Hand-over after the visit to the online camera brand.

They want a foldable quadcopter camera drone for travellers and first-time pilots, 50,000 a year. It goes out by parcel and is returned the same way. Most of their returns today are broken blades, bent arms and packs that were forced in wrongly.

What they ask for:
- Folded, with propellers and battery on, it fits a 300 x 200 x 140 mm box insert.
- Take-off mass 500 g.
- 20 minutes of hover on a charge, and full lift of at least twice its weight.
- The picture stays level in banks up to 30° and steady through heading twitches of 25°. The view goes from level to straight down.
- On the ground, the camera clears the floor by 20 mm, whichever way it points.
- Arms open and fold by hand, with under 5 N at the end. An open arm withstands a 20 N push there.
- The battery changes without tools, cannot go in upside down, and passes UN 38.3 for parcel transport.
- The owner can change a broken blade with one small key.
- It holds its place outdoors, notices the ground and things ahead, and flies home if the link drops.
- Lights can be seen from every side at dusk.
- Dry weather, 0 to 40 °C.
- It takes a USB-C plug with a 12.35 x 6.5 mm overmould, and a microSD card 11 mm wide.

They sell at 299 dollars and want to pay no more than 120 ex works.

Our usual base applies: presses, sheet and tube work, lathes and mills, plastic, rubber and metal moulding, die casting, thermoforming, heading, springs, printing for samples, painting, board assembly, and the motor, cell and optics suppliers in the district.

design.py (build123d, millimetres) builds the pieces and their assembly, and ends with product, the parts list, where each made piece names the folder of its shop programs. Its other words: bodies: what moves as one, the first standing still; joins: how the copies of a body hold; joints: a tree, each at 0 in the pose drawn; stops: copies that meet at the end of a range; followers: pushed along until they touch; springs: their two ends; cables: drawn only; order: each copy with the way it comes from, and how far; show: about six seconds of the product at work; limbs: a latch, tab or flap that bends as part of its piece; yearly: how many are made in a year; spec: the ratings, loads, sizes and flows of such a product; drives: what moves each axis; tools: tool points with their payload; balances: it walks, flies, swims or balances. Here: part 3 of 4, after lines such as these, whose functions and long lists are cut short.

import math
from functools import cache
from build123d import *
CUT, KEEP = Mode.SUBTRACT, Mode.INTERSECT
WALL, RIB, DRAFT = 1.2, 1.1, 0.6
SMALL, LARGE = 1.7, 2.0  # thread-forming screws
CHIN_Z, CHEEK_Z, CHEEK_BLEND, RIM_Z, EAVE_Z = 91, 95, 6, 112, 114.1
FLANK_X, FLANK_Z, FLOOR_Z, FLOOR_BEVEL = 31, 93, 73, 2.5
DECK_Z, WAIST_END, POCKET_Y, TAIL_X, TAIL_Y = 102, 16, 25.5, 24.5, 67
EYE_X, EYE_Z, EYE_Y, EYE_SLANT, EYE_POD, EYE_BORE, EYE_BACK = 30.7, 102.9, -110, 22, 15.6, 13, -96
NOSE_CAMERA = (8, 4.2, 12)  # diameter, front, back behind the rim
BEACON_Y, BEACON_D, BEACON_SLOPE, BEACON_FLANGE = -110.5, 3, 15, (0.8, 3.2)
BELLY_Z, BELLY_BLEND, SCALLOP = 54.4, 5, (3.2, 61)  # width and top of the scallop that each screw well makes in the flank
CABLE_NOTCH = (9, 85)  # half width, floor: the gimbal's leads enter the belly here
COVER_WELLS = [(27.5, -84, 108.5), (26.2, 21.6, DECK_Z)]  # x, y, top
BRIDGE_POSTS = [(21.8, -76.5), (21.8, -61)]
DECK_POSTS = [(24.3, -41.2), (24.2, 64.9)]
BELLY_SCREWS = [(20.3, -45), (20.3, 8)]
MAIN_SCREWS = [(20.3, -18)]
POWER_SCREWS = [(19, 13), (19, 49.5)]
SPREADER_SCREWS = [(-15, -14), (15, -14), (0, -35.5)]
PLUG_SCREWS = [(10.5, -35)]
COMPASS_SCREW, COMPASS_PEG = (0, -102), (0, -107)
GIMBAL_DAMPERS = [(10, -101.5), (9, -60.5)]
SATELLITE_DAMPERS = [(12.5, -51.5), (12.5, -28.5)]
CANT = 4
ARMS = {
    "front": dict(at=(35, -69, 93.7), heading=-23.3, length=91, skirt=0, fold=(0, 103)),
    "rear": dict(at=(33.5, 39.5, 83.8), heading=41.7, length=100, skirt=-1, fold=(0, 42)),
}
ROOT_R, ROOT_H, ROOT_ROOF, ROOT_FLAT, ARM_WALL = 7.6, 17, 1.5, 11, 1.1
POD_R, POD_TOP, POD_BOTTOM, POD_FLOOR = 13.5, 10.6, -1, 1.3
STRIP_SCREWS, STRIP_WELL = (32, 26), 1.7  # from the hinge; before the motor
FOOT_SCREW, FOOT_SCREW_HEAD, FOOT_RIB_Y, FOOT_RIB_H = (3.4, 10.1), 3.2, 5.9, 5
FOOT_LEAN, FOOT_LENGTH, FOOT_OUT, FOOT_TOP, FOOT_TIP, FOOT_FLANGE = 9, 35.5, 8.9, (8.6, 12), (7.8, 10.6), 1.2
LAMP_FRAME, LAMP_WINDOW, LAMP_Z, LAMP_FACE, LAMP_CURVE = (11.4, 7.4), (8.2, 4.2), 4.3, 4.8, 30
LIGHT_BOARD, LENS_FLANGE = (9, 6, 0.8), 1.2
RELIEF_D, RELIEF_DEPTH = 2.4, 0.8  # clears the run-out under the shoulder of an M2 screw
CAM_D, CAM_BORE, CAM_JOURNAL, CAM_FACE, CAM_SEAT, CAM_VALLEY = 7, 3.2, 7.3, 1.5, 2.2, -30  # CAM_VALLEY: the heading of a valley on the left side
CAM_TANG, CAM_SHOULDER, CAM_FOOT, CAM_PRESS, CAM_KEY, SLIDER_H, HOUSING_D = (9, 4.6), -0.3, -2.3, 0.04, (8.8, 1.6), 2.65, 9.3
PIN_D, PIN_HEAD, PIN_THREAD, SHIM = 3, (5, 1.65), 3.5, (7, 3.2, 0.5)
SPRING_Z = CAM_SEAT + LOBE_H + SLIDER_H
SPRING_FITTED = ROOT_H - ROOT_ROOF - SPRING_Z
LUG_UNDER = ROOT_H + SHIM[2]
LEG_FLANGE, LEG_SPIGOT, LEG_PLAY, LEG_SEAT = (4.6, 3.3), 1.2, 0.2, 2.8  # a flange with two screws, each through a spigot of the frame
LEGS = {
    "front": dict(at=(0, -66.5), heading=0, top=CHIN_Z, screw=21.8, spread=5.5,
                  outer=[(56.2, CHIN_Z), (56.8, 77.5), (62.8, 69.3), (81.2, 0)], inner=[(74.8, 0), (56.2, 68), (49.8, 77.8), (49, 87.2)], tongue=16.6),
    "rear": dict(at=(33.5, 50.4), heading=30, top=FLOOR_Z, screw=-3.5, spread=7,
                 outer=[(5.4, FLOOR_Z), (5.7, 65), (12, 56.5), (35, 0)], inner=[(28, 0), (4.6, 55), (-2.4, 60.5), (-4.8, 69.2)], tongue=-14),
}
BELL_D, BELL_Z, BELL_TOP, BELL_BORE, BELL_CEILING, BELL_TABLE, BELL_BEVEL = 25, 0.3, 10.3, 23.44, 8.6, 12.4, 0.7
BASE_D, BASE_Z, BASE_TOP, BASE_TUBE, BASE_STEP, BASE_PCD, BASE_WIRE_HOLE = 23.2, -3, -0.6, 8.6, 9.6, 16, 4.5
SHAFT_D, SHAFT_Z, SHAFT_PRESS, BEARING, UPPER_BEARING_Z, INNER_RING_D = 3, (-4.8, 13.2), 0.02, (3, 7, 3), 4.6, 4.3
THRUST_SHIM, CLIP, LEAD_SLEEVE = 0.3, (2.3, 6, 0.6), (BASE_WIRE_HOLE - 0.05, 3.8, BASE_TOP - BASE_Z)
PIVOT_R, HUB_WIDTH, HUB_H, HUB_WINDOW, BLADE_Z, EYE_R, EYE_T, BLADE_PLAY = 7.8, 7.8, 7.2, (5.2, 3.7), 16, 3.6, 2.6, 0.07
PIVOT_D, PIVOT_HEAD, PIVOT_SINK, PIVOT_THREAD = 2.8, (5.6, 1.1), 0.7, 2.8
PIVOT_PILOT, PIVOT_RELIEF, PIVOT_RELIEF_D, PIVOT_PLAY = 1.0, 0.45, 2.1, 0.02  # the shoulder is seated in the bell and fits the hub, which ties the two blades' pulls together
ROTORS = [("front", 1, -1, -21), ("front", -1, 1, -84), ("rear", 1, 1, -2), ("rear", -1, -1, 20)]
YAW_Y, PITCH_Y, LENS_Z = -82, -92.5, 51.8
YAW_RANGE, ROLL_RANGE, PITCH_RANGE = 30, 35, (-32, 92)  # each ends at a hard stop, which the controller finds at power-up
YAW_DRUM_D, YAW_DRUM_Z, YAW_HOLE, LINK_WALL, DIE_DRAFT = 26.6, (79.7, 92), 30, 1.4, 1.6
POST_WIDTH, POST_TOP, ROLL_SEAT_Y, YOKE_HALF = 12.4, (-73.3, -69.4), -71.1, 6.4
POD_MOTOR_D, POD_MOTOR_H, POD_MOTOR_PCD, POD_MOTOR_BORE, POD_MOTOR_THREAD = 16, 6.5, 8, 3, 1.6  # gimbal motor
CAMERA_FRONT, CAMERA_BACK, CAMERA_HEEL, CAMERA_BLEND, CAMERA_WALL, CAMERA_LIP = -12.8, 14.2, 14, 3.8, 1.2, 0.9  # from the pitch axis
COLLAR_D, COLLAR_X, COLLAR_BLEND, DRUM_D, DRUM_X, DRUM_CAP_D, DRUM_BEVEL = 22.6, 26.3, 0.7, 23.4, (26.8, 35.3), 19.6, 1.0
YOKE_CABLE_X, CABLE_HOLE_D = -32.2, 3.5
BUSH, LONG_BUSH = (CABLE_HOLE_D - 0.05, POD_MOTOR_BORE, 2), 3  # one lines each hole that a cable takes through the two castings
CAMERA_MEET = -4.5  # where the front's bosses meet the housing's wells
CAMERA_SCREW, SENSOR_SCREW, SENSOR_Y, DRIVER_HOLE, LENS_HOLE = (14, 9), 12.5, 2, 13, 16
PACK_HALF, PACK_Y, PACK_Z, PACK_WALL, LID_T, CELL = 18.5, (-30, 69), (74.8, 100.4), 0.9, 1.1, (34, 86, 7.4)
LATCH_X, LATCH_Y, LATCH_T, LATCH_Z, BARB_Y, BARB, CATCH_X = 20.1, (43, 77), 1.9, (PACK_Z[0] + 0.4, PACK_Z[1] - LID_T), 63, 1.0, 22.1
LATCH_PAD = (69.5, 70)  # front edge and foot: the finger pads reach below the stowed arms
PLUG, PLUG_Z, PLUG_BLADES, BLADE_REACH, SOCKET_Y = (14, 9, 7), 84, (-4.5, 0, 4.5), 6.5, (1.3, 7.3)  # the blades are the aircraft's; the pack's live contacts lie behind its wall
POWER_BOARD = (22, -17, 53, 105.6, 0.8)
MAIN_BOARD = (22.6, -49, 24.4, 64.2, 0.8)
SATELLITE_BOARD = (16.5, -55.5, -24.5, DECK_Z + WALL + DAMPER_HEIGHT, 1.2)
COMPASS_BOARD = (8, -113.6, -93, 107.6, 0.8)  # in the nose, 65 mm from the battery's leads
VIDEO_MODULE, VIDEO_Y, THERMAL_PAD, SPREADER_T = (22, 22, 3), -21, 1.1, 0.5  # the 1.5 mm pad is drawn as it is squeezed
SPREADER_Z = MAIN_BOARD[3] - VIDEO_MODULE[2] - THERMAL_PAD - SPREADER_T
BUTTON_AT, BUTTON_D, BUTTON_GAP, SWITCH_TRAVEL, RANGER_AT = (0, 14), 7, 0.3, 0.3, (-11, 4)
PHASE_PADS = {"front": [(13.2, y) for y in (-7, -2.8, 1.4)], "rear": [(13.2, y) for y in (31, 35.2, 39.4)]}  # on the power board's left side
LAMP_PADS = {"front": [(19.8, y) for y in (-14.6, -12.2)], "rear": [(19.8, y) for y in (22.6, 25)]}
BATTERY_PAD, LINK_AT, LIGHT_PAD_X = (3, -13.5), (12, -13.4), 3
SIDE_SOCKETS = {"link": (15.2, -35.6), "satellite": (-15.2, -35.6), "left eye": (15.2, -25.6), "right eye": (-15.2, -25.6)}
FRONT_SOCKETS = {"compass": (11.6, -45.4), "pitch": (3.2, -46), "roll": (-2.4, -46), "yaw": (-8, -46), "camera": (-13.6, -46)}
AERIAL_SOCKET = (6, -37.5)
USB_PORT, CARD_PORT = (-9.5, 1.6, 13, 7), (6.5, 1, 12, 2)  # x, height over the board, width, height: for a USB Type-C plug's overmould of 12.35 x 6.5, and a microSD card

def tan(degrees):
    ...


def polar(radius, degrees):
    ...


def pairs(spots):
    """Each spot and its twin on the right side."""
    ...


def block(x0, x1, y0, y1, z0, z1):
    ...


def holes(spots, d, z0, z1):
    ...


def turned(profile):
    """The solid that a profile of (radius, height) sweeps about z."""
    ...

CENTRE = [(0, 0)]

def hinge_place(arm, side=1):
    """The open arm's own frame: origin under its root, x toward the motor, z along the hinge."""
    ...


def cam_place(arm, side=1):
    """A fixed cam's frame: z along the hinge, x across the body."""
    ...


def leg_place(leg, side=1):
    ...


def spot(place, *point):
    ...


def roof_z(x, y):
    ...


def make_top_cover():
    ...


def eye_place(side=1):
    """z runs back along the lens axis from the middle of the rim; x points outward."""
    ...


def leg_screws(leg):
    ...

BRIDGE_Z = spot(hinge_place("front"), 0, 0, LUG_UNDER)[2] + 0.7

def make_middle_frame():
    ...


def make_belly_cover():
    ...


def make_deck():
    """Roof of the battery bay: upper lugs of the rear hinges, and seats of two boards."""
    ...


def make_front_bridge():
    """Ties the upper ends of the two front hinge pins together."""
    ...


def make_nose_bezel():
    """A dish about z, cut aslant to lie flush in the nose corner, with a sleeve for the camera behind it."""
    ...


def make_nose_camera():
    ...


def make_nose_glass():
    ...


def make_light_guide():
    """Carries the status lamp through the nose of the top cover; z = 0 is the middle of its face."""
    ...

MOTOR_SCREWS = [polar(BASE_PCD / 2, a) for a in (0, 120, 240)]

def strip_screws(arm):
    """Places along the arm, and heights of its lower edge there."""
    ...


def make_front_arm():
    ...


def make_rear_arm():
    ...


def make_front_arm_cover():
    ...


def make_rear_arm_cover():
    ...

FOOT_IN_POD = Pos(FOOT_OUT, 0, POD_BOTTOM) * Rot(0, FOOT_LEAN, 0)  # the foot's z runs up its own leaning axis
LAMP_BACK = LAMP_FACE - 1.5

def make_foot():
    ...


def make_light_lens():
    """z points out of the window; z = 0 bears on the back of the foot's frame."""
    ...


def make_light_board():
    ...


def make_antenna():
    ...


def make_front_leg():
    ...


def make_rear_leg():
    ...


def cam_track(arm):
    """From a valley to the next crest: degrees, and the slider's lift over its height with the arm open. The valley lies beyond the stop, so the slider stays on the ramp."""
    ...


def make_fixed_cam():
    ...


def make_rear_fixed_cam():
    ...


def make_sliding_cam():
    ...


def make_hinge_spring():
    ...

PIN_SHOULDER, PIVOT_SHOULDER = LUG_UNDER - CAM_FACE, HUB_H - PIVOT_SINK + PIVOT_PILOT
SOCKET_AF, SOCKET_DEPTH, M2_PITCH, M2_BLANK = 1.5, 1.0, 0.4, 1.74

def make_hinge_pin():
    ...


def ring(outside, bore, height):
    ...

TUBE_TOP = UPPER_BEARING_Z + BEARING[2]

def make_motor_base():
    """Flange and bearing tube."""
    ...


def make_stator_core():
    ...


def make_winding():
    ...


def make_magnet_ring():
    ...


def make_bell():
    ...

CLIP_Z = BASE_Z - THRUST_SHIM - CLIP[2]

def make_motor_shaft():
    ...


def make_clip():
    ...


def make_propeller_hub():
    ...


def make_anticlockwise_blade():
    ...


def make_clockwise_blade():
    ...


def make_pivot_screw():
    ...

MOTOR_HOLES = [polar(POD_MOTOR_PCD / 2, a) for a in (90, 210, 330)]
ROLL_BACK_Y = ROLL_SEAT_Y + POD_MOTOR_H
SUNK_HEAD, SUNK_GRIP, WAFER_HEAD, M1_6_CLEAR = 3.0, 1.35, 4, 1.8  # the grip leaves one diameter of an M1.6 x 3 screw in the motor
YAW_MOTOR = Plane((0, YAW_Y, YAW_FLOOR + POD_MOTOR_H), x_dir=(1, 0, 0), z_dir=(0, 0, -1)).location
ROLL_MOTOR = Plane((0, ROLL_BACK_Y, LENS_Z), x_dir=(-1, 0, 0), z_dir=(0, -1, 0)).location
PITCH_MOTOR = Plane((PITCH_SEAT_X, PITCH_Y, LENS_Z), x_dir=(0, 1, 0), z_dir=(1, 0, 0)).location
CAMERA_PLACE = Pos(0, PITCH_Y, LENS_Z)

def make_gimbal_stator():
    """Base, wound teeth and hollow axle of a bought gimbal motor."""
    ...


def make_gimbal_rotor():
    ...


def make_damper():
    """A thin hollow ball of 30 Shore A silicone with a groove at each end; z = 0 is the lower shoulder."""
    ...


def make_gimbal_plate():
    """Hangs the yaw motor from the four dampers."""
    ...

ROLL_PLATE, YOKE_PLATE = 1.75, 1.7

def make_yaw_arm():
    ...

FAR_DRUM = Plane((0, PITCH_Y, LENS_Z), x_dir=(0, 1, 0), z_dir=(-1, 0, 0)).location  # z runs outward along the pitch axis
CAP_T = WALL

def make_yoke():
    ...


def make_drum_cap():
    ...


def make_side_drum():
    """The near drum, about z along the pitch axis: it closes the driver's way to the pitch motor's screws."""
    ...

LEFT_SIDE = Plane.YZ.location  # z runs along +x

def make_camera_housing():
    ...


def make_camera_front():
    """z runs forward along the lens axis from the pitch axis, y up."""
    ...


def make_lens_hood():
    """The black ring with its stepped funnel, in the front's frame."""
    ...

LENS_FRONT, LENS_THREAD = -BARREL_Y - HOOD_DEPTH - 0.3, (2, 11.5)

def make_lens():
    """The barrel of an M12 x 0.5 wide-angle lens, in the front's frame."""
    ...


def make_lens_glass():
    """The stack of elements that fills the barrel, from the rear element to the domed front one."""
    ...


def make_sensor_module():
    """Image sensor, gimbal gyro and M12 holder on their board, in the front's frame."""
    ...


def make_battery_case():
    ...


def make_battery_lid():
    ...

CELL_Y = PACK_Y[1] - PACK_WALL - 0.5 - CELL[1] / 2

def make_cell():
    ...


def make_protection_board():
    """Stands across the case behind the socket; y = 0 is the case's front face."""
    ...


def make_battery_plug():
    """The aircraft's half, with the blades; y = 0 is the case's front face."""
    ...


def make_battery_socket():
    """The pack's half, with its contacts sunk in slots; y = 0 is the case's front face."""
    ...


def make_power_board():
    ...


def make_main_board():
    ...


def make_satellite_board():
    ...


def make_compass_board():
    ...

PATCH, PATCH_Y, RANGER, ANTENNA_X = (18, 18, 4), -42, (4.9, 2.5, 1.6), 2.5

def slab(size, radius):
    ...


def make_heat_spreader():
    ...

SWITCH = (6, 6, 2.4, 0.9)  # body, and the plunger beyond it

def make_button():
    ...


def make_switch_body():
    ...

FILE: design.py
def make_switch_plunger():
    with BuildPart() as plunger:
        add(holes(CENTRE, 3, -SWITCH[3], 1))
    return plunger.part


USB_SOCKET, CARD_SOCKET = ((9, 7.3, 3.2), (8.4, 2.6, 6.2)), ((14, 15, 1.9), (11.2, 1.2, 14.5))  # body; mouth: width, height, depth


def make_port_socket(port, body, mouth):
    """Stands on the main board behind its port; y = 0 is the board's rear edge."""
    (width, depth, height), (w, h, reach), z = body, mouth, port[1]
    with BuildPart() as socket:
        add(block(-width / 2, width / 2, -depth, 0, 0, height))
        add(block(-w / 2, w / 2, -reach, 1, z - h / 2, z + h / 2), mode=CUT)
    return socket.part


# Standard screws


def pan_screw(d, length, head, height, point):
    with BuildPart() as screw:
        add(turned([(0, -length), (point[0] / 2, -length), (d / 2, point[1] - length), (d / 2, 0), (head / 2, 0), (head / 2, height * 0.55), (head * 0.33, height), (0, height)]))
        with Locations((0, 0, height)):
            Box(head * 0.55, head * 0.13, height, mode=CUT)
            Box(head * 0.13, head * 0.55, height, mode=CUT)
    return screw.part


def tapping_screw(d, length):
    return pan_screw(d, length, round(d * 1.9, 1), d * 0.83, (d * 0.2, d * 0.8))


def sunk_screw(d, length, head, point):
    with BuildPart() as screw:
        add(turned([(0, -length), (point[0] / 2, -length), (d / 2, point[1] - length), (d / 2, (d - head) / 2), (head / 2, 0), (0, 0)]))
        Box(1.6, 0.4, 1, mode=CUT)
        Box(0.4, 1.6, 1, mode=CUT)
    return screw.part


# Places of the copies

HINGES = [hinge_place(arm, side) for arm, side, _, _ in ROTORS]
PODS = [hinge * Pos(ARMS[arm]["length"], 0, 0) for hinge, (arm, *_) in zip(HINGES, ROTORS)]
MOTORS = [pod * Pos(0, 0, POD_TOP) for pod in PODS]
FEET = [pod * FOOT_IN_POD for pod in PODS]
LAMPS = [foot * Plane((LAMP_BACK, 0, LAMP_Z), x_dir=(0, 1, 0), z_dir=(1, 0, 0)).location for foot in FEET]
BELLS = [Pos(motor.position) * Rot(0, side * CANT, 0) * Rot(0, 0, heading) for motor, (_, side, _, heading) in zip(MOTORS, ROTORS)]
PIVOTS = [[bell * Rot(0, 0, turn) * Pos(PIVOT_R, 0, BLADE_Z) for turn in (0, 180)] for bell in BELLS]
FRONT = CAMERA_PLACE * Plane.XZ.location
GIMBAL_MOTORS = [YAW_MOTOR, ROLL_MOTOR, PITCH_MOTOR]
CAMS = [cam_place(arm, side) for arm, side, _, _ in ROTORS]
BEACON = Pos(0, BEACON_Y, roof_z(0, BEACON_Y))
UPWARD = Rot(180, 0, 0)  # for a screw that goes in from below
MAIN_UNDER = MAIN_BOARD[3]


def on(spots, z, turn=Location()):
    return [Pos(x, y, z) * turn for x, y, *_ in spots]


if __name__ == "__main__":
    front_arm, rear_arm, front_arm_cover, rear_arm_cover = make_front_arm(), make_rear_arm(), make_front_arm_cover(), make_rear_arm_cover()
    foot, light_lens, light_board, antenna, front_leg, rear_leg = make_foot(), make_light_lens(), make_light_board(), make_antenna(), make_front_leg(), make_rear_leg()
    fixed_cam, rear_fixed_cam, sliding_cam, hinge_spring, hinge_pin, hinge_shim = make_fixed_cam(), make_rear_fixed_cam(), make_sliding_cam(), make_hinge_spring(), make_hinge_pin(), ring(*SHIM)
    motor_base, stator_core, winding, magnet_ring, bell, motor_shaft, clip = make_motor_base(), make_stator_core(), make_winding(), make_magnet_ring(), make_bell(), make_motor_shaft(), make_clip()
    outer_ring, inner_ring = ring(BEARING[1], INNER_RING_D + 0.1, BEARING[2]), ring(INNER_RING_D, BEARING[0], BEARING[2])
    thrust_shim, bell_spacer = ring(INNER_RING_D - 0.1, SHAFT_D + 0.05, THRUST_SHIM), ring(INNER_RING_D - 0.1, SHAFT_D + 0.05, BELL_CEILING - TUBE_TOP)
    hub, left_blade, right_blade, pivot_screw = make_propeller_hub(), make_anticlockwise_blade(), make_clockwise_blade(), make_pivot_screw()
    gimbal_stator, gimbal_rotor, damper, cell = make_gimbal_stator(), make_gimbal_rotor(), make_damper(), make_cell()
    nose_bezel, nose_camera, nose_glass = make_nose_bezel(), make_nose_camera(), make_nose_glass()
    short_screw, shell_screw, belly_screw = tapping_screw(SMALL, 4), tapping_screw(SMALL, 6), tapping_screw(SMALL, 8)
    cover_screw, motor_screw, small_screw, gimbal_screw = tapping_screw(LARGE, 7), pan_screw(2, 4, 4, 1.6, (1.5, 0.25)), pan_screw(1.6, 3, WAFER_HEAD, 0.8, (1.2, 0.2)), sunk_screw(1.6, 3, SUNK_HEAD, (1.2, 0.2))
    foot_screw, board_screw, bush, lead_sleeve = sunk_screw(SMALL, 6, FOOT_SCREW_HEAD, (0.3, 1.4)), tapping_screw(SMALL, 4.5), ring(*BUSH), ring(*LEAD_SLEEVE)
    bearing_places = [motor * Pos(0, 0, z) for motor in MOTORS for z in (BASE_Z, UPPER_BEARING_Z)]
    bush_places = [ROLL_MOTOR * Pos(0, 0, -BUSH[2]), ROLL_MOTOR * Pos(0, 0, POD_MOTOR_H), PITCH_MOTOR * Pos(0, 0, -BUSH[2])]
    shell_screws = [
        *(hinge * Pos(s, 0, z + STRIP_WELL) * UPWARD for hinge, (arm, *_) in zip(HINGES, ROTORS) for s, z in strip_screws(arm)),
        *on(pairs(BRIDGE_POSTS), BRIDGE_Z + WALL), *on(pairs(DECK_POSTS), DECK_Z + WALL), *on(pairs(PLUG_SCREWS), PLUG_Z + 0.2), *on(pairs(MAIN_SCREWS), MAIN_UNDER, UPWARD),
        *(FRONT * place for place in on(pairs([CAMERA_SCREW]), -CAMERA_MEET - WALL, UPWARD) + on(pairs([(SENSOR_SCREW, 0)]), -SENSOR_Y - 1, UPWARD)), *on([COMPASS_SCREW], sum(COMPASS_BOARD[3:]))]
    cover_screws = [place for x, y, top in COVER_WELLS for place in on(pairs([(x, y)]), top - WALL, UPWARD)]
    cover_screws += [place for leg, size in LEGS.items() for place in on(pairs(leg_screws(leg)), size["top"] - LEG_SEAT, UPWARD)]
    rotor_face, stator_back = lambda t: on(MOTOR_HOLES, POD_MOTOR_H + t), lambda t: on(MOTOR_HOLES, -t, UPWARD)
    assembly = Compound(children=[
        Location() * make_middle_frame(),  # Middle frame-1
        Location() * make_top_cover(),  # Top cover-1
        Location() * make_belly_cover(),  # Belly cover-1
        Location() * make_deck(),  # Deck-1

        Location() * make_front_bridge(),  # Front bridge-1
        BEACON * make_light_guide(),  # Light guide-1
        Pos(0, 0, COMPASS_BOARD[3]) * make_compass_board(),  # Compass board-1
        *[eye_place(side) * nose_bezel for side in (1, -1)],  # Nose bezel
        *[eye_place(side) * nose_camera for side in (1, -1)],  # Nose camera
        *[eye_place(side) * nose_glass for side in (1, -1)],  # Nose camera glass
        *[leg_place("front", side) * front_leg for side in (1, -1)],  # Front leg
        *[leg_place("rear", side) * rear_leg for side in (1, -1)],  # Rear leg
        *[hinge * front_arm for hinge in HINGES[:2]],  # Front arm
        *[hinge * rear_arm for hinge in HINGES[2:]],  # Rear arm
        *[hinge * front_arm_cover for hinge in HINGES[:2]],  # Front arm cover
        *[hinge * rear_arm_cover for hinge in HINGES[2:]],  # Rear arm cover
        *[place * foot for place in FEET],  # Foot
        *[place * light_lens for place in LAMPS],  # Light lens
        *[place * Pos(0, 0, -LENS_FLANGE - LIGHT_BOARD[2]) * light_board for place in LAMPS],  # Light board
        *[place * Pos(ANTENNA_X, 0, 1.2 - FOOT_LENGTH) * antenna for place in FEET[:2]],  # Antenna
        *[place * fixed_cam for place in CAMS[:2]],  # Fixed cam
        *[place * rear_fixed_cam for place in CAMS[2:]],  # Rear fixed cam
        *[hinge * sliding_cam for hinge in HINGES],  # Sliding cam
        *[hinge * Pos(0, 0, SPRING_Z) * hinge_spring for hinge in HINGES],  # Hinge spring
        *[hinge * Pos(0, 0, ROOT_H) * hinge_shim for hinge in HINGES],  # Hinge shim
        *[hinge * Pos(0, 0, LUG_UNDER) * hinge_pin for hinge in HINGES],  # Hinge pin
        *[motor * motor_base for motor in MOTORS],  # Motor base
        *[motor * Pos(-BASE_PCD / 2, 0, BASE_Z) * lead_sleeve for motor in MOTORS],  # Lead sleeve
        *[motor * stator_core for motor in MOTORS],  # Stator core
        *[motor * winding for motor in MOTORS],  # Stator winding
        *[place * outer_ring for place in bearing_places],  # Bearing outer ring
        *[place * inner_ring for place in bearing_places],  # Bearing inner ring
        *[place * bell for place in BELLS],  # Bell
        *[place * magnet_ring for place in BELLS],  # Magnet ring
        *[place * motor_shaft for place in BELLS],  # Motor shaft
        *[place * Pos(0, 0, TUBE_TOP) * bell_spacer for place in BELLS],  # Bell spacer
        *[place * Pos(0, 0, BASE_Z - THRUST_SHIM) * thrust_shim for place in BELLS],  # Thrust shim
        *[motor * Pos(0, 0, CLIP_Z) * clip for motor in MOTORS],  # Shaft clip
        *[motor * place * motor_screw for motor in MOTORS for place in on(MOTOR_SCREWS, BASE_Z - POD_FLOOR, UPWARD)],  # Motor screw
        *[place * Pos(0, 0, BELL_TABLE) * hub for place in BELLS],  # Propeller hub
        *[place * left_blade for place in PIVOTS[1] + PIVOTS[2]],  # Anticlockwise blade
        *[place * right_blade for place in PIVOTS[0] + PIVOTS[3]],  # Clockwise blade
        *[place * Pos(0, 0, BELL_TABLE + HUB_H - PIVOT_SINK - BLADE_Z) * pivot_screw for places in PIVOTS for place in places],  # Pivot screw
        *[place * damper for place in on(pairs(GIMBAL_DAMPERS), CHIN_Z + WALL) + on(pairs(SATELLITE_DAMPERS), DECK_Z + WALL)],  # Damper
        Location() * make_gimbal_plate(),  # Gimbal plate-1
        *[motor * gimbal_stator for motor in GIMBAL_MOTORS],  # Gimbal stator
        *[motor * gimbal_rotor for motor in GIMBAL_MOTORS],  # Gimbal rotor
        Location() * make_yaw_arm(),  # Yaw arm-1
        Location() * make_yoke(),  # Yoke-1
        *[place * bush for place in bush_places],  # Cable bush
        Pos(YOKE_CABLE_X, PITCH_Y + DRUM_D / 2 + 0.2, LENS_Z) * Rot(90, 0, 0) * ring(*BUSH[:2], LONG_BUSH),  # Long cable bush-1
        FAR_DRUM * Pos(0, 0, DRUM_X[1] - CAP_T) * make_drum_cap(),  # Drum cap-1
        CAMERA_PLACE * make_camera_housing(),  # Camera housing-1
        CAMERA_PLACE * LEFT_SIDE * make_side_drum(),  # Side drum-1
        FRONT * make_camera_front(),  # Camera front-1
        FRONT * make_lens_hood(),  # Lens hood-1
        FRONT * make_lens(),  # Lens-1
        FRONT * make_lens_glass(),  # Lens glass-1
        FRONT * make_sensor_module(),  # Sensor module-1
        *[motor * place * gimbal_screw for motor, places in ((YAW_MOTOR, rotor_face(SUNK_GRIP)), (ROLL_MOTOR, stator_back(SUNK_GRIP)), (ROLL_MOTOR, rotor_face(SUNK_GRIP))) for place in places],  # Gimbal screw
        *[motor * place * small_screw for motor, places in ((YAW_MOTOR, stator_back(WALL)), (PITCH_MOTOR, stator_back(LINK_WALL)), (PITCH_MOTOR, rotor_face(CAMERA_WALL + 0.15))) for place in places],  # Gimbal pan screw
        Pos(0, 0, POWER_BOARD[3]) * make_power_board(),  # Power board-1
        Pos(0, 0, MAIN_UNDER) * make_main_board(),  # Main board-1
        Pos(0, 0, SATELLITE_BOARD[3]) * make_satellite_board(),  # Satellite board-1
        Pos(0, PATCH_Y, sum(SATELLITE_BOARD[3:])) * slab(PATCH, 2),  # Patch antenna-1
        Pos(0, VIDEO_Y, MAIN_UNDER - VIDEO_MODULE[2]) * slab(VIDEO_MODULE, 0.8),  # Video module-1
        Pos(0, VIDEO_Y, SPREADER_Z + SPREADER_T) * slab((18, 18, THERMAL_PAD), 1),  # Thermal pad-1
        Pos(0, 0, SPREADER_Z) * make_heat_spreader(),  # Heat spreader-1
        Pos(*RANGER_AT, MAIN_UNDER - RANGER[2]) * slab(RANGER, 0.3),  # Range sensor-1
        Pos(USB_PORT[0], MAIN_BOARD[2], sum(MAIN_BOARD[3:])) * make_port_socket(USB_PORT, *USB_SOCKET),  # USB socket-1
        Pos(CARD_PORT[0], MAIN_BOARD[2], sum(MAIN_BOARD[3:])) * make_port_socket(CARD_PORT, *CARD_SOCKET),  # Card socket-1
        Pos(*BUTTON_AT, MAIN_UNDER - SWITCH[2]) * make_switch_body(),  # Switch body-1
        Pos(*BUTTON_AT, MAIN_UNDER - SWITCH[2]) * make_switch_plunger(),  # Switch plunger-1
        Pos(*BUTTON_AT) * make_button(),  # Button-1
        Pos(0, PACK_Y[0], PLUG_Z) * make_battery_socket(),  # Battery socket-1
        Location() * make_battery_case(),  # Battery case-1
        Location() * make_battery_lid(),  # Battery lid-1
        *[Pos(0, CELL_Y, PACK_Z[0] + PACK_WALL + k * CELL[2]) * cell for k in range(3)],  # Cell
        Pos(0, PACK_Y[0], 0) * make_protection_board(),  # Protection board-1
        Pos(0, PACK_Y[0], PLUG_Z) * make_battery_plug(),  # Battery plug-1
        *[place * shell_screw for place in shell_screws],  # Shell screw
        *[pod * Pos(FOOT_SCREW[0], side * FOOT_SCREW[1], POD_BOTTOM - FOOT_FLANGE) * UPWARD * foot_screw for pod in PODS for side in (1, -1)],  # Foot screw
        *[place * board_screw for place in on(pairs(POWER_SCREWS), sum(POWER_BOARD[3:]))],  # Board screw
        *[place * short_screw for place in on(SPREADER_SCREWS, SPREADER_Z + SPREADER_T)],  # Short screw
        *[place * belly_screw for place in on(pairs(BELLY_SCREWS), MAIN_UNDER - WALL, UPWARD)],  # Belly screw
        *[place * cover_screw for place in cover_screws],  # Cover screw
    ])


DARK, SILVER = "#343536 plastic", "#c4c6c8 paint"


def made(name, material, finish, **more):
    return {name: {"folder": name.lower().replace(" ", "_"), "material": material, "finish": finish, **more}}


def bought(name, what, material=None, finish=None, grams=None, **more):
    given = {"material": material, "finish": finish, "grams": grams}
    return {name: {"bought": what, **{key: value for key, value in given.items() if value}, **more}}


def thread(male, d, pitch, start, end):
    return {"male": male, "d": d, "pitch": pitch, "from": list(start), "to": list(end)}


def tapped(spots, d, pitch, z0, z1):
    return [thread(False, d, pitch, (x, y, z0), (x, y, z1)) for x, y in spots]


CAM_THREAD = tapped(CENTRE, 2, 0.4, CAM_FACE - RELIEF_DEPTH, CAM_FOOT)
STATOR = "wound stator 2006, 12 slots, 1100 rpm/V on 11.1 V, 7 A"
GIMBAL_MOTOR = "brushless gimbal motor 16 x 6.5, 3 mm hollow shaft, sine and cosine Hall sensors, lead with a 2.7 mm flex tail, 5 V 0.35 A"
NOSE_MODULE = "VGA obstacle camera module 8 x 8, 3.3 V"
M12_LENS = "M12 x 0.5 lens, 120 degrees"
TACT_SWITCH = "tactile switch 6 x 6 x 3.3, 12 V 50 mA"
pieces = {
    **made("Middle frame", "PC-ABS", DARK), **made("Top cover", "PC-ABS", "#48494b plastic"), **made("Belly cover", "PC-ABS", DARK),
    **made("Deck", "PA6-GF30", DARK), **made("Front bridge", "PA6-GF30", DARK), **made("Light guide", "PC", "#55575a plastic"),
    **made("Nose bezel", "ABS", "#28292a plastic"), **made("Front leg", "PA6-GF30", "#2b2c2c plastic"), **made("Rear leg", "PA6-GF30", "#2b2c2c plastic"),
    **made("Front arm", "PA6-GF30", DARK), **made("Rear arm", "PA6-GF30", DARK), **made("Front arm cover", "PA6-GF30", DARK), **made("Rear arm cover", "PA6-GF30", DARK),
    **made("Foot", "PC-ABS", DARK), **made("Light lens", "PC", "#ff5a4a plastic"), **made("Light board", "FR4", "green"),
    **made("Fixed cam", "stainless steel 420", "steel", threads=CAM_THREAD), **made("Rear fixed cam", "stainless steel 420", "steel", threads=CAM_THREAD), **made("Sliding cam", "stainless steel 420", "steel"),
    **made("Hinge spring", "spring steel", "steel"),
    **made("Hinge pin", "bolt steel 23MnB4", "chrome", threads=[thread(True, 2, 0.4, (0, 0, -PIN_SHOULDER - M2_PITCH), (0, 0, -PIN_SHOULDER - PIN_THREAD))]),
    **made("Pivot screw", "bolt steel 23MnB4", "chrome", threads=[thread(True, 2, 0.4, (0, 0, -PIVOT_SHOULDER - M2_PITCH), (0, 0, -PIVOT_SHOULDER - PIVOT_THREAD))]),  # with a dry nylon locking patch on the thread
    **made("Motor base", "aluminium 6061-T6", "aluminium", threads=tapped(MOTOR_SCREWS, 2, 0.4, BASE_Z, BASE_TOP)),
    **made("Bell", "aluminium 6061-T6", "aluminium", threads=tapped(pairs([(PIVOT_R, 0)]), 2, 0.4, BELL_TABLE - PIVOT_PILOT - PIVOT_RELIEF, BELL_CEILING)),
    **made("Propeller hub", "PA6-GF30", "#3a3b3a plastic"), **made("Anticlockwise blade", "PA6-GF30", "#9b9c9d plastic"), **made("Clockwise blade", "PA6-GF30", "#9b9c9d plastic"),
    **made("Damper", "silicone", "black rubber"), **made("Gimbal plate", "PC-ABS", DARK),
    **made("Yaw arm", "aluminium A380", SILVER), **made("Yoke", "aluminium A380", SILVER), **made("Drum cap", "ABS", SILVER), **made("Side drum", "aluminium A380", SILVER),
    **made("Camera housing", "ABS", SILVER), **made("Camera front", "ABS", SILVER), **made("Lens hood", "ABS", "#2a2a2b plastic"),
    **made("Power board", "FR4", "green"), **made("Main board", "FR4", "green"), **made("Satellite board", "FR4", "green"), **made("Compass board", "FR4", "green"),
    **made("Heat spreader", "aluminium 5052-H32", "aluminium"), **made("Button", "PC", "clear"),
    **made("Battery case", "PC-ABS V0", DARK), **made("Battery lid", "PC-ABS V0", DARK),
    **bought("Nose camera", NOSE_MODULE, "plastic", "black plastic", 0.8), **bought("Nose camera glass", NOSE_MODULE, "glass", "chrome", 0.05),
    **bought("Antenna", "2.4 GHz printed strip antenna 27 x 4.4", "plastic", "black plastic", 0.3),
    **bought("Hinge shim", "NYLON M3"),
    **bought("Stator core", STATOR, "steel", "blackened steel", 5.9), **bought("Stator winding", STATOR, "copper", "copper", 4.4),
    **bought("Magnet ring", "14-pole NdFeB N38SH rotor ring in a steel yoke, 23.4 x 7.9", "steel", "blackened steel", 5.5),
    **bought("Bearing outer ring", "BEARING 683"), **bought("Bearing inner ring", "BEARING 683"),
    **bought("Motor shaft", "hardened and ground motor shaft 3 x 18 with clip groove", "steel", "steel", 1.0),
    **bought("Bell spacer", "shim ring 3 x 4.2 x 1", "brass", "brass", 0.06), **bought("Thrust shim", "shim ring 3 x 4.2 x 0.3", "brass", "brass", 0.02),
    **bought("Shaft clip", "DIN6799 2.3"), **bought("Motor screw", "ISO7045 M2x4"),
    **bought("Gimbal pan screw", "wafer-head screw M1.6x3, head 4, with a dry nylon locking patch", "steel", "zinc steel", 0.1, threads=[thread(True, 1.6, 0.35, (0, 0, 0), (0, 0, -3))]),  # 0.03 N m: 9 MPa on the plastic
    **bought("Gimbal screw", "countersunk screw ISO 7046 M1.6x3", "steel", "steel", 0.05, threads=[thread(True, 1.6, 0.35, (0, 0, -0.7), (0, 0, -3))]),
    **bought("Gimbal stator", GIMBAL_MOTOR, "aluminium", "blackened steel", 2.8, threads=tapped(MOTOR_HOLES, POD_MOTOR_THREAD, 0.35, 0, 1.8)),
    **bought("Gimbal rotor", GIMBAL_MOTOR, "aluminium", "aluminium", 2.4, threads=tapped(MOTOR_HOLES, POD_MOTOR_THREAD, 0.35, POD_MOTOR_H, POD_MOTOR_H - 1.8)),
    **bought("Lens", M12_LENS, "plastic", "black plastic", 2.4, threads=[thread(True, 12, 0.5, (0, 0, LENS_THREAD[1]), (0, 0, LENS_THREAD[0]))]),
    **bought("Lens glass", M12_LENS, "glass", "clear", 1.0),
    **bought("Sensor module", "12 MP camera board with gyro, M12 holder and a lead with a 2.7 mm flex tail, 3.3 V 0.3 A", "plastic", "black plastic", 2.6, threads=tapped(CENTRE, 12, 0.5, 9, 0.5)),
    **bought("Patch antenna", "GNSS ceramic patch antenna 18 x 18 x 4", "ceramic", "#d8b48c plastic", 5.2),
    **bought("Video module", "shielded video encoder and Wi-Fi module 22 x 22, 5 V 1.5 W", "steel", "steel", 3),
    **bought("Thermal pad", "silicone thermal pad 18 x 18 x 1.5", "silicone", "#6f9fd0 plastic", 1.1),
    **bought("Range sensor", "infrared time-of-flight sensor VL53L1X, 3.3 V", "plastic", "black plastic", 0.03),
    **bought("USB socket", "USB Type-C socket 9 x 7.3 x 3.2", "steel", "steel", 0.6), **bought("Card socket", "push-push microSD card socket 14 x 15 x 1.9", "steel", "steel", 0.5),
    **bought("Switch body", TACT_SWITCH, "plastic", "black plastic", 0.15), **bought("Switch plunger", TACT_SWITCH, "plastic", "black plastic", 0.02),
    **bought("Battery socket", "3-pole shrouded blade socket, 30 A", "plastic", "black plastic", 1.5), **bought("Battery plug", "3-pole blade plug, 30 A, with mounting ears", "plastic", "black plastic", 1.8),
    **bought("Cell", "lithium-polymer pouch cell 743486, 3.7 V 2400 mAh 15C", "aluminium", "aluminium", 45),
    **bought("Protection board", "3S protection and balance board, 30 A, with thermistor and fuse", "plastic", "green plastic", 3),
    **bought("Foot screw", "countersunk thread-forming screw 1.7 x 6", "steel", "blackened steel", 0.1, threads=[thread(True, SMALL, -0.765, (0, 0, -0.75), (0, 0, -6))]),
    **bought("Cable bush", "nylon cable bush 3.5 x 3 x 2", "plastic", "black plastic", 0.01), **bought("Long cable bush", "nylon cable bush 3.5 x 3 x 3", "plastic", "black plastic", 0.01),
    **bought("Lead sleeve", "insulating sleeve 4.5 x 3.8 x 2.4", "plastic", "black plastic", 0.02),
    **bought("Shell screw", "TAPPING 1.7x6"), **bought("Short screw", "TAPPING 1.7x4"), **bought("Board screw", "TAPPING 1.7x4.5"), **bought("Belly screw", "TAPPING 1.7x8"), **bought("Cover screw", "TAPPING 2x7"),
}


def copies(name, *numbers):
    return [f"{name}-{number}" for number in numbers]


def share(name, k, count):
    """The k-th arm's copies of a piece that each arm has count of."""
    return copies(name, *range(1 + k * count, 1 + (k + 1) * count))


def point(place, *at):
    return [round(v, 3) for v in spot(place, *(at or (0, 0, 0)))]


def way(place, *direction):
    return [round(v, 5) for v in (Location(place.wrapped) * Pos(*direction)).position - place.position]


def put(names, direction=None, travel=20):
    return {"put": [names] if isinstance(names, str) else names, **({"from": list(direction), "travel": travel} if direction else {})}


def group(name, *steps):
    return {"group": name, "steps": list(steps)}


def hinge(name, on, moves, place, **more):
    return {"name": name, "type": "hinge", "on": on, "moves": moves, "at": point(place), "axis": way(place, 0, 0, 1), **more}


UP, DOWN, FORE, AFT, LEFT, RIGHT = (0, 0, 1), (0, 0, -1), (0, -1, 0), (0, 1, 0), (1, 0, 0), (-1, 0, 0)
CORNERS = ["front left", "front right", "rear left", "rear right"]
ARM_COPIES = copies("Front arm", 1, 2) + copies("Rear arm", 1, 2)
STOWED, CLEAR_OF_BODY = 205, {"front": 205, "rear": 40}  # where the folded blades point, from the arm's line
bodies, joins, joints, stops, followers, springs, drives, arm_steps, propeller_steps, stow = {"frame": ["Middle frame-1"]}, [], [], [], [], [], [], [], [], {}
for k, (corner, (arm, side, hand, heading)) in enumerate(zip(CORNERS, ROTORS)):
    one = lambda name: f"{name}-{k + 1}"
    root, up, down, foot_up = HINGES[k], way(HINGES[k], *UP), way(HINGES[k], *DOWN), way(FEET[k], *UP)
    shell, strip, antenna_copy = ARM_COPIES[k], f"{arm.title()} arm cover-{k % 2 + 1}", [one("Antenna")] * (arm == "front")
    cam = f"{'Fixed cam' if arm == 'front' else 'Rear fixed cam'}-{k % 2 + 1}"
    blades = share("Anticlockwise blade" if hand > 0 else "Clockwise blade", k // 2, 2)
    outer, inner = share("Bearing outer ring", k, 2), share("Bearing inner ring", k, 2)
    strip_bolts, foot_bolts, motor_bolts, pivots = share("Shell screw", k, 2), share("Foot screw", k, 2), share("Motor screw", k, 3), share("Pivot screw", k, 2)
    bodies[f"{corner} arm"] = [shell, strip, *map(one, ("Foot", "Light lens", "Light board", "Hinge spring", "Motor base", "Lead sleeve", "Stator core", "Stator winding")), *antenna_copy, *outer, *strip_bolts, *foot_bolts, *motor_bolts]
    bodies[f"{corner} cam"] = [one("Sliding cam")]
    bodies[f"{corner} bell"] = [*map(one, ("Bell", "Magnet ring", "Motor shaft", "Bell spacer", "Thrust shim", "Shaft clip", "Propeller hub")), *inner, *pivots]
    joins += [[one("Light lens"), one("Foot"), "glue"], [one("Light board"), one("Light lens"), "glue"], *([name, one("Foot"), "glue"] for name in antenna_copy)]
    joins += [[one("Lead sleeve"), one("Motor base"), "glue"], [one("Stator core"), one("Motor base"), "glue"], [one("Magnet ring"), one("Bell"), "glue"], [one("Motor shaft"), one("Bell"), "press"], [one("Shaft clip"), one("Motor shaft"), "snap"]]
    joins += [[name, one("Motor base"), "press"] for name in outer]
    joins += [[name, one("Motor shaft"), "press"] for name in inner]  # a line-to-line push fit; the balls, left undrawn, locate these rings
    joins += [[one("Hinge pin"), cam, "glue"]] + [[name, one("Motor base"), "glue"] for name in motor_bolts]  # medium thread locker
    joins.append([cam, "Middle frame-1", "press"])

    # The blades fold square to the hub before an arm does
    arm_line = ARMS[arm]["heading"] if side > 0 else 180 - ARMS[arm]["heading"]
    folded = lambda line: {f"{corner} rotor": round((hand * (arm_line + side * line - 90 - heading) + 180) % 360 - 180, 1), f"{corner} blade 1": 90, f"{corner} blade 2": -90}
    stow.update(folded(STOWED))
    fold = {**hinge(f"{corner} fold", "frame", f"{corner} arm", root, range=list(ARMS[arm]["fold"]), holds_by=[one("Sliding cam"), cam], after=folded(CLEAR_OF_BODY[arm])), "axis": [side * v for v in up]}
    joints += [fold, {"name": f"{corner} detent", "type": "slide", "on": f"{corner} arm", "moves": f"{corner} cam", "at": point(root, 0, 0, SPRING_Z), "axis": up, "range": [round(cam_track(arm)[end][1], 2) for end in (0, -1)]},
               {**hinge(f"{corner} rotor", f"{corner} arm", f"{corner} bell", MOTORS[k]), "axis": [hand * v for v in up]}]
    for n, blade in enumerate(blades):
        bodies[f"{corner} blade {n + 1}"] = [blade]
        joints.append(hinge(f"{corner} blade {n + 1}", f"{corner} bell", f"{corner} blade {n + 1}", PIVOTS[k][n], range=[-90, 90], holds_by="load"))
    stops += [{"joint": f"{corner} fold", "at": end, "between": [shell, "Middle frame-1"]} for end in ARMS[arm]["fold"]]
    followers.append({"joint": f"{corner} detent", "between": [one("Sliding cam"), cam], "toward": -1})
    springs.append({"copy": one("Hinge spring"), "from": [f"{corner} cam", point(root, 0, 0, SPRING_Z)], "to": [f"{corner} arm", point(root, 0, 0, SPRING_Z + SPRING_FITTED)]})
    drives.append({"joint": f"{corner} rotor", "by": [one("Stator core"), one("Magnet ring")], "rated": 0.03, "peak": 0.045, "speed": 52000})

    arm_steps += [
        group(f"{corner} bell", put(one("Bell")), put(one("Motor shaft"), down), put(one("Magnet ring"), down), put(one("Bell spacer"), down)),
        group(f"{corner} motor", put(one("Motor base")), put(one("Lead sleeve"), down, 6), put([outer[1], inner[1]], up, 8), put([one("Stator core"), one("Stator winding")], up, 12),
              put(f"@{corner} bell", up),  # a hollow anvil backs the upper inner ring through the empty lower seat; the lower bearing is then pressed on both its rings
              put([outer[0], inner[0]], down, 8), put(one("Thrust shim"), down, 6), put(one("Shaft clip"), way(MOTORS[k], *RIGHT), 16)),
        group(f"{corner} foot", put(one("Foot")), *(put(name, foot_up, 48) for name in antenna_copy), put(one("Light lens"), way(LAMPS[k], *DOWN), 20), put(one("Light board"), way(LAMPS[k], *DOWN), 20)),
        group(f"{corner} arm", put(shell), put(f"@{corner} motor", up, 12), put(motor_bolts, down, 14), put(f"@{corner} foot", down, 14), put(foot_bolts, down, 10), put(strip, down, 8), put(strip_bolts, down, 10),
              put(one("Hinge spring"), down), put(one("Sliding cam"), down, 10), put(cam, down, 8), put(one("Hinge shim"), up, 6), put(one("Hinge pin"), up, 26)),  # the pin shuts the sprung hinge in the arm
        put(f"@{corner} arm", up, 30)]
    propeller_steps += [put(one("Propeller hub"), up, 6), *(put(blade, way(PIVOTS[k][n], *LEFT), 12) for n, blade in enumerate(blades)), put(pivots, up, 14)]

GIMBAL_AXES = [("camera yaw", "frame", "yaw link", UP, [-YAW_RANGE, YAW_RANGE]), ("camera roll", "yaw link", "yoke", FORE, [-ROLL_RANGE, ROLL_RANGE]), ("camera pitch", "yoke", "camera", LEFT, list(PITCH_RANGE))]
GIMBAL_LINKS = ["Gimbal plate-1", "Yaw arm-1", "Yoke-1", "Camera housing-1"]
for k, (name, parent, child, axis, travel) in enumerate(GIMBAL_AXES):
    joints.append({"name": name, "type": "hinge", "on": parent, "moves": child, "at": point(GIMBAL_MOTORS[k]), "axis": list(axis), "range": travel})
    drives.append({"joint": name, "by": [f"Gimbal stator-{k + 1}", f"Gimbal rotor-{k + 1}"], "rated": 0.0025, "peak": 0.004, "speed": 100})
    stops += [{"joint": name, "at": end, "between": [GIMBAL_LINKS[k + 1], GIMBAL_LINKS[k]]} for end in travel]
gimbal_motor = lambda number: copies("Gimbal stator", number) + copies("Gimbal rotor", number)
bodies.update({
    "yaw link": ["Yaw arm-1", "Gimbal rotor-1", "Gimbal stator-2", *copies("Gimbal screw", *range(1, 7)), "Cable bush-1"],
    "yoke": ["Yoke-1", "Drum cap-1", "Gimbal rotor-2", "Gimbal stator-3", *copies("Gimbal screw", 7, 8, 9), *copies("Gimbal pan screw", 4, 5, 6), *copies("Cable bush", 2, 3), "Long cable bush-1"],
    "camera": ["Camera housing-1", "Gimbal rotor-3", "Side drum-1", "Camera front-1", "Lens hood-1", "Lens-1", "Lens glass-1", "Sensor module-1", *copies("Gimbal pan screw", 7, 8, 9), *copies("Shell screw", 21, 22, 23, 24)],
    "battery": ["Battery case-1", "Battery lid-1", "Protection board-1", "Battery socket-1", *copies("Cell", 1, 2, 3)],
    "button": ["Button-1"], "plunger": ["Switch plunger-1"]})
LOCKED_MOTORS = ["Gimbal rotor-1", "Gimbal stator-2", "Gimbal rotor-2"]
LATCH_TURN = 3.9
limbs = [{"name": f"{name} latch", "of": "Battery case-1", "box": [list(corner) for corner in zip(sorted((side * (LATCH_X - 0.3), side * (LATCH_X + 4))), (LATCH_Y[0] + 2, LATCH_Y[1] + 1), (LATCH_PAD[1] - 1, LATCH_Z[1] + 1))],
          "at": [side * (LATCH_X + LATCH_T / 2), LATCH_Y[0] + 2, sum(LATCH_Z) / 2], "axis": [0, 0, side], "range": [0, LATCH_TURN]} for name, side in (("left", 1), ("right", -1))]
joints += [
    {"name": "battery", "type": "slide", "on": "frame", "moves": "battery", "at": [0, PACK_Y[1], PLUG_Z], "axis": list(AFT), "range": [0, PACK_Y[1] - PACK_Y[0] + 5], "comes_out": True,
     "after": {"left latch": LATCH_TURN, "right latch": LATCH_TURN}, "holds_by": ["Battery case-1", "Middle frame-1"]},
    {"name": "power button", "type": "slide", "on": "frame", "moves": "button", "at": [*BUTTON_AT, BELLY_Z], "axis": list(UP), "range": [0, BUTTON_GAP + SWITCH_TRAVEL], "holds_by": "hand"},
    {"name": "switch", "type": "slide", "on": "frame", "moves": "plunger", "at": [*BUTTON_AT, MAIN_UNDER], "axis": list(UP), "range": [0, SWITCH_TRAVEL], "holds_by": ["Switch plunger-1", "Switch body-1"]}]
followers.append({"joint": "switch", "between": ["Switch plunger-1", "Button-1"], "toward": -1})
stops += [{"joint": "battery", "at": 0, "between": ["Battery case-1", "Middle frame-1"]},
          {"joint": "power button", "at": 0, "between": ["Button-1", "Belly cover-1"]}, {"joint": "power button", "at": BUTTON_GAP + SWITCH_TRAVEL, "between": ["Button-1", "Switch plunger-1"]}]
joins += [
    ["Light guide-1", "Top cover-1", "glue"], ["Lens glass-1", "Lens-1", "glue"], ["Lens hood-1", "Camera front-1", "glue"], ["Side drum-1", "Camera housing-1", "glue"], ["Drum cap-1", "Yoke-1", "glue"],
    *(join for n in (1, 2) for join in ([f"Nose bezel-{n}", "Middle frame-1", "glue"], [f"Nose camera-{n}", f"Nose bezel-{n}", "glue"])),
    *([name, holder, "snap"] for name in copies("Damper", 1, 2, 3, 4) for holder in ("Middle frame-1", "Gimbal plate-1")),
    *([name, holder, "snap"] for name in copies("Damper", 5, 6, 7, 8) for holder in ("Deck-1", "Satellite board-1")),
    *([f"Cable bush-{n}", "Yaw arm-1" if n == 1 else "Yoke-1", "glue"] for n in (1, 2, 3)), ["Long cable bush-1", "Yoke-1", "glue"],
    ["Lens-1", "Sensor module-1", "glue"],  # locks the focus
    *([screw, motor, "glue"] for k, motor in enumerate(LOCKED_MOTORS) for screw in share("Gimbal screw", k, 3)),  # medium thread locker, only where metal lies on metal
    ["Patch antenna-1", "Satellite board-1", "solder"], *([name, "Main board-1", "solder"] for name in ("Video module-1", "Range sensor-1", "Switch body-1", "USB socket-1", "Card socket-1")),
    ["Thermal pad-1", "Video module-1", "glue"],  # held by its own tack
    ["Battery lid-1", "Battery case-1", "weld"],  # ultrasonic; the energy director is left undrawn
    ["Battery socket-1", "Protection board-1", "solder"], ["Protection board-1", "Battery case-1", "glue"],
    ["Cell-1", "Battery case-1", "glue"], ["Cell-2", "Cell-1", "glue"], ["Cell-3", "Cell-2", "glue"]]  # double-sided tape

order = [
    put("Middle frame-1"),
    *(step for n in (1, 2) for step in (group(f"nose camera {n}", put(f"Nose bezel-{n}"), put([f"Nose camera-{n}", f"Nose camera glass-{n}"], AFT, 12)), put(f"@nose camera {n}", FORE, 22))),
    *arm_steps,
    put("Battery plug-1", UP, 36), put(copies("Shell screw", 17, 18), UP, 40),
    put(copies("Front leg", 1, 2) + copies("Rear leg", 1, 2), DOWN, 22), put(copies("Cover screw", *range(5, 13)), DOWN, 22),
    put(copies("Damper", 1, 2, 3, 4), UP, 28), put("Gimbal plate-1", UP, 30),
    group("camera front", put("Camera front-1"), put("Sensor module-1", AFT, 16), put(copies("Shell screw", 23, 24), AFT, 12), put(["Lens-1", "Lens glass-1"], FORE, 22), put("Lens hood-1", FORE, 10)),
    group("camera", put("Camera housing-1"), put(gimbal_motor(3), RIGHT, 8), put(copies("Gimbal pan screw", 7, 8, 9), LEFT, 54), put("@camera front", FORE, 22),
          put(copies("Shell screw", 21, 22), AFT, 20), put("Side drum-1", LEFT, 8)),
    group("yaw link", put("Yaw arm-1"), put("Cable bush-1", AFT, 6), put(gimbal_motor(1), UP, 14), put(copies("Gimbal screw", 1, 2, 3), DOWN, 40)),
    group("yoke", put("Yoke-1"), put(["Cable bush-2", "Long cable bush-1"], AFT, 12), put("Cable bush-3", LEFT, 6), put(gimbal_motor(2), AFT, 8), put(copies("Gimbal screw", 7, 8, 9), FORE, 36), put("@camera", LEFT, 50), put(copies("Gimbal pan screw", 4, 5, 6), RIGHT, 12),
          put("Drum cap-1", RIGHT, 5)),
    put("@yaw link", DOWN, 30), put(copies("Gimbal pan screw", 1, 2, 3), UP, 32),
    put("Front bridge-1", UP, 10), put(copies("Shell screw", 9, 10, 11, 12), UP, 10), put("Deck-1", UP, 16), put(copies("Shell screw", 13, 14, 15, 16), UP, 18),
    put("Compass board-1", UP, 10), put("Shell screw-25", UP, 10),
    put("Power board-1", UP, 12), put(copies("Board screw", 1, 2, 3, 4), UP, 14),
    group("satellite board", put("Satellite board-1"), put("Patch antenna-1", UP, 6)), put(copies("Damper", 5, 6, 7, 8), UP, 16), put("@satellite board", UP, 10),
    group("main board", put("Main board-1"), put(["USB socket-1", "Card socket-1"], UP, 6), put(["Video module-1", "Range sensor-1"], DOWN, 6), put(["Switch body-1", "Switch plunger-1"], DOWN, 6), put("Thermal pad-1", DOWN, 6)),
    put("@main board", DOWN, 12), put(copies("Shell screw", 19, 20), DOWN, 12),
    group("top cover", put("Top cover-1"), put("Light guide-1", DOWN, 25)), put("@top cover", UP, 35), put(copies("Cover screw", 1, 2, 3, 4), DOWN, 50),
    put("@yoke", FORE, 50), put(copies("Gimbal screw", 4, 5, 6), AFT, 8),  # its leads stay outside the nose; then every lead is plugged under the main board
    group("belly cover", put("Belly cover-1"), put("Button-1", UP, 25), put("Heat spreader-1", UP, 36), put(copies("Short screw", 1, 2, 3), UP, 40)),
    put("@belly cover", (0, 0.2, -1), 45), put(copies("Belly screw", 1, 2, 3, 4), DOWN, 20),
    *propeller_steps,
    group("protection board", put("Protection board-1"), put("Battery socket-1", FORE, 8)),
    group("battery", put("Battery case-1"), put("@protection board", UP, 26), *(put(name, UP, 26) for name in copies("Cell", 1, 2, 3)), put("Battery lid-1", UP, 5)),
    put("@battery", AFT, 110)]


def on_body(body, place, *corners):
    return [(body, Vector(spot(place, *corner))) for corner in corners]


def fixed(*corners):
    return on_body("frame", Location(), *corners)


def cable(d, colour, corners):
    """A lead through corners, each rounded to five diameters and at least 6, or as far as its two legs allow."""
    legs = [b - a for (_, a), (_, b) in zip(corners, corners[1:])]
    turns = [0] + [math.tan(math.radians(a.get_angle(b)) / 2) for a, b in zip(legs, legs[1:])] + [0]
    radius = lambda k: min(max(5 * d, 6), *(legs[n].length / max(turns[n] + turns[n + 1], 0.01) for n in (k - 1, k)))
    reach = [0] + [radius(k) * turns[k] for k in range(1, len(legs))] + [0]
    through = []
    for k, leg in enumerate(legs):
        (first, start), (second, end), heading = corners[k], corners[k + 1], leg.normalized()
        ends = [(first, start + heading * reach[k]), (second, end - heading * reach[k + 1])]
        through += [[body, [round(v, 2) for v in at], [round(v, 3) for v in heading]] for body, at in ends[:1 + (leg.length - reach[k] - reach[k + 1] > 0.3)]]
    return {"d": d, "finish": f"{colour} plastic", "through": through}


def twin_lead(d, *corners):
    # Supply and return side by side; the signal cores between them are left undrawn
    return [cable(d, colour, fixed(*((x + shift * d, y, z + shift * d) for x, y, z in corners))) for colour, shift in (("red", 0.4), ("black", -0.4))]


def through_arm(k, level, exit_angle):
    """Past both bosses of the beam and round the cam housing, at a height in the root."""
    arm, side = ROTORS[k][:2]
    neck, lane = ARMS[arm]["length"] - STRIP_SCREWS[1], 5.57
    corners = [(neck + 2, 3.4, level - 3.6), (STRIP_SCREWS[0], 3.6, level), (10, lane, level), (-lane * tan((exit_angle - 90) / 2), lane, level)]
    return on_body(f"{CORNERS[k]} arm", HINGES[k], *((s, side * y, z) for s, y, z in corners))

def to_power_board(k, level, pad, n):
    """From the cam housing out of the root's scoop, to the n-th pad of that arm."""
    (arm, side, _, _), top = ROTORS[k], sum(POWER_BOARD[3:])
    z, high = ARMS[arm]["at"][2] + level + 0.8, top + level - 4
    if arm == "front":
        inside = through_arm(k, level, 140) + on_body(f"{CORNERS[k]} arm", HINGES[k], (-7.2, side * 0.1, level))
        outside = [(16.4, -72.5, z), (14.6, -66, z + 0.5), (18.6, -57, z + 3), (19.8, -30, high), (19.8, pad[1] - 7, high), (*pad, high), (*pad, top)]  # the bow gives slack for the fold
    else:
        inside = through_arm(k, level - 1, 130) + on_body(f"{CORNERS[k]} arm", HINGES[k], (-6.3, side * (level / 2.4 - 2.1), level))
        y = 30.2 + level * 0.72
        outside = [(27.2, y, DECK_Z + 1), (27.2, (2 * y + pad[1]) / 3, top + 4.4), (*pad, top + 4.4), (*pad, top)]
    return inside + fixed(*((side * x, y, z) for x, y, z in outside))


def to_side_socket(socket, x, y):
    """Down through a slot in the frame's floor and a notch of the main board, and inward to a socket under it."""
    (sx, sy), z = SIDE_SOCKETS[socket], MAIN_UNDER - 1.5
    side = math.copysign(1, sx)
    return [(side * x, y, FLOOR_Z + 9), (side * x, y, FLOOR_Z - 2), (side * 21.8, sy, z + 4), (side * 21.8, sy, z), (sx + side * 2, sy, z)]


def to_front_socket(socket, z):
    """Round the main board's front edge to a socket under it."""
    sx, sy = FRONT_SOCKETS[socket]
    return [(sx, MAIN_BOARD[1] - 5, z + 8), (sx, MAIN_BOARD[1] - 5, z), (sx, sy - 1, z)]


def from_yaw_link(n, socket):
    """Up behind the post, in a free bow over the belly cover's notched rim, and down to a socket."""
    x, (dx, dz), back, top = 1.3 * (1 - n), polar(0.7, 120 * n), ROLL_BACK_Y + ROLL_PLATE + 1.6, CABLE_NOTCH[1] + 3.4
    link = on_body("yaw link", Location(), (dx, back + 1.6, LENS_Z + dz), (x, back, LENS_Z + 9), (x, POST_TOP[1] + 3.4, YAW_DRUM_Z[0] - 7))
    return link + fixed((x, POST_TOP[1] + 2.6, top), (x - 2, -58.5, top), *to_front_socket(socket, MAIN_UNDER - 0.7))


def from_yoke(shift):
    """Out of the far drum, under the end of the yoke, up its face below the camera's sweep, and into the roll motor's hollow shaft."""
    x, z, face, under = YOKE_CABLE_X, LENS_Z + shift, ROLL_SEAT_Y - YOKE_PLATE - 1.3, YOKE_HALF + 2.4
    return on_body("yoke", Location(), (x - 0.3, PITCH_Y, z), (x, PITCH_Y + 16, z), (x + 2.5, face + 1.5, z - under), (x + 13, face, z - under), (shift - 3, face, z - under + 1),
                   (shift, face - 1.2, LENS_Z - 0.3), (shift, ROLL_SEAT_Y + 3, LENS_Z - 0.3))


# Supply rails
#   11.1 V, 21 A peak: three 2400 mAh 15C cells, through their protection board, the pack's socket, the blade plug and two 2 mm leads, to the power board
#   5 V, 2 A (1.9 A with all three gimbal motors at peak): step-down converter on the power board; over the link cable to the main board,
#   and to each light board through a 120 ohm resistor at the source, so that a shorted lamp lead draws only 42 mA
#   3.3 V, 1 A: regulator on the main board, for its controller, the cameras, the satellite board and the compass board
# Loads and inputs
#   Rotor motors, 5.2 A peak each: on the power board six MOSFETs of 5 milliohms each (0.3 W a motor at peak), a six-input gate driver, a shunt with its amplifier and a controller; three 1.1 mm leads,
#   soldered to their pads. Six-step commutation on the back-EMF of the floating phase, so no encoder and no brake
#   Gimbal motors, 0.35 A each, with two Hall channels: three bridges on the main board, with an enable line of their own; one 1.1 mm micro-coaxial bundle each
#   Camera, and its gyro on a bus of its own: the same bundle. All four end in 2.7 mm flex tails, which pass the 3 mm shafts and bushes and go into flip-lock sockets
#   Flight gyro, barometer and satellite receiver on the damped satellite board; compass and status lamp on the compass board; nose cameras: one plugged lead each
#   to the main board; plugs are left undrawn
#   USB-C socket: on the main board, with surge diodes on its data pair
#   Aerials: coaxial leads from the front feet to the main board
#   Power button: on the main board. A press wakes the 5 V converter, which the controller then holds on; a second press makes it drop both enable lines,
#   which shuts all seven bridges, and let the converter go. There is no other stop button on the aircraft;
#   the remote control's stop makes the controller drop the rotors' enable line alone
cables = []
for k, (arm, side, _, _) in enumerate(ROTORS):
    body, length = f"{CORNERS[k]} arm", ARMS[arm]["length"]
    for n, (pad, colour) in enumerate(zip(PHASE_PADS[arm], ("black", "yellow", "white"))):
        s, z = length - BASE_PCD / 2 + 1.25 * (1 - n), 1.4 + 1.2 * n
        cables.append(cable(1.1, colour, on_body(body, HINGES[k], (s, 0, POD_TOP + 0.3), (s, 0, z), (length - 16, side * 0.6, z)) + to_power_board(k, 9.7 + 1.3 * n, pad, n)))
    for n, (pad, colour) in enumerate(zip(LAMP_PADS[arm], ("red", "black"))):
        y = side * LIGHT_PAD_X * (1 - 2 * n)
        start = on_body(body, LAMPS[k], (y, 0, -LENS_FLANGE - LIGHT_BOARD[2]), (y, 0, -5)) + on_body(body, HINGES[k], (length + 1, side * 3.4, 1.2 + 0.8 * n), (length - 15, side * 3.4, 1.2 + 0.8 * n))
        cables.append(cable(0.6, colour, start + to_power_board(k, 7.8 + 0.8 * n, pad, n)))
for k, (name, side) in enumerate((("left", 1), ("right", -1))):
    body, length, z = f"{CORNERS[k]} arm", ARMS["front"]["length"], ARMS["front"]["at"][2] + 7.7
    sided = lambda corners: [(side * x, y, z) for x, y, z in corners]
    start = on_body(body, FEET[k], (ANTENNA_X, 0, 28.2 - FOOT_LENGTH), (0.6, 0, 1.2)) + on_body(body, HINGES[k], (length, side * 4.3, 0.4), (length - 15, side * 3.6, 0.9))
    cables.append(cable(0.8, "grey", start + through_arm(k, 6.9, 140) + on_body(body, HINGES[k], (-7.2, side * 0.1, 6.9))
                        + fixed(*sided([(17.4, -69.6, z), (17.4, -56, z - 2), (19.5, -40, FLOOR_Z + 18), (20.5, -40, FLOOR_Z - 2), (21, -40.6, MAIN_UNDER - 3.4), (11, -41.5, MAIN_UNDER - 3.4), (*AERIAL_SOCKET, MAIN_UNDER - 1.6)]))))
    eye = [(EYE_X, EYE_Y + NOSE_CAMERA[2], EYE_Z), (EYE_X, -93.5, EYE_Z), (21, -89.5, 99), (15.8, -81, 95.5), (15.6, -53, 95.5), (15.6, -37, FLOOR_Z + 16)]
    cables.append(cable(0.9, "black", fixed(*sided(eye), *to_side_socket(f"{name} eye", 15.6, -36))))
    x, y = BATTERY_PAD
    lead = [(PLUG_BLADES[2], PACK_Y[0] - PLUG[1], PLUG_Z), (PLUG_BLADES[2], -45.6, PLUG_Z), (x, -45.6, DECK_Z + 3.6), (x, -25, DECK_Z + 3.6), (x, -19, sum(POWER_BOARD[3:]) + 1.1), (x, y, sum(POWER_BOARD[3:]) + 1.1)]
    cables.append(cable(2, ("red", "black")[k], fixed(*sided(lead))))
    for n in range(3):
        z = PACK_Z[0] + PACK_WALL + (n + 0.5) * CELL[2]
        cables.append(cable(1.2, ("red", "black")[k], on_body("battery", Location(), (side * 4.5, CELL_Y - CELL[1] / 2, z), (side * 4.5, PACK_Y[0] + SOCKET_Y[1] + 1, z))))
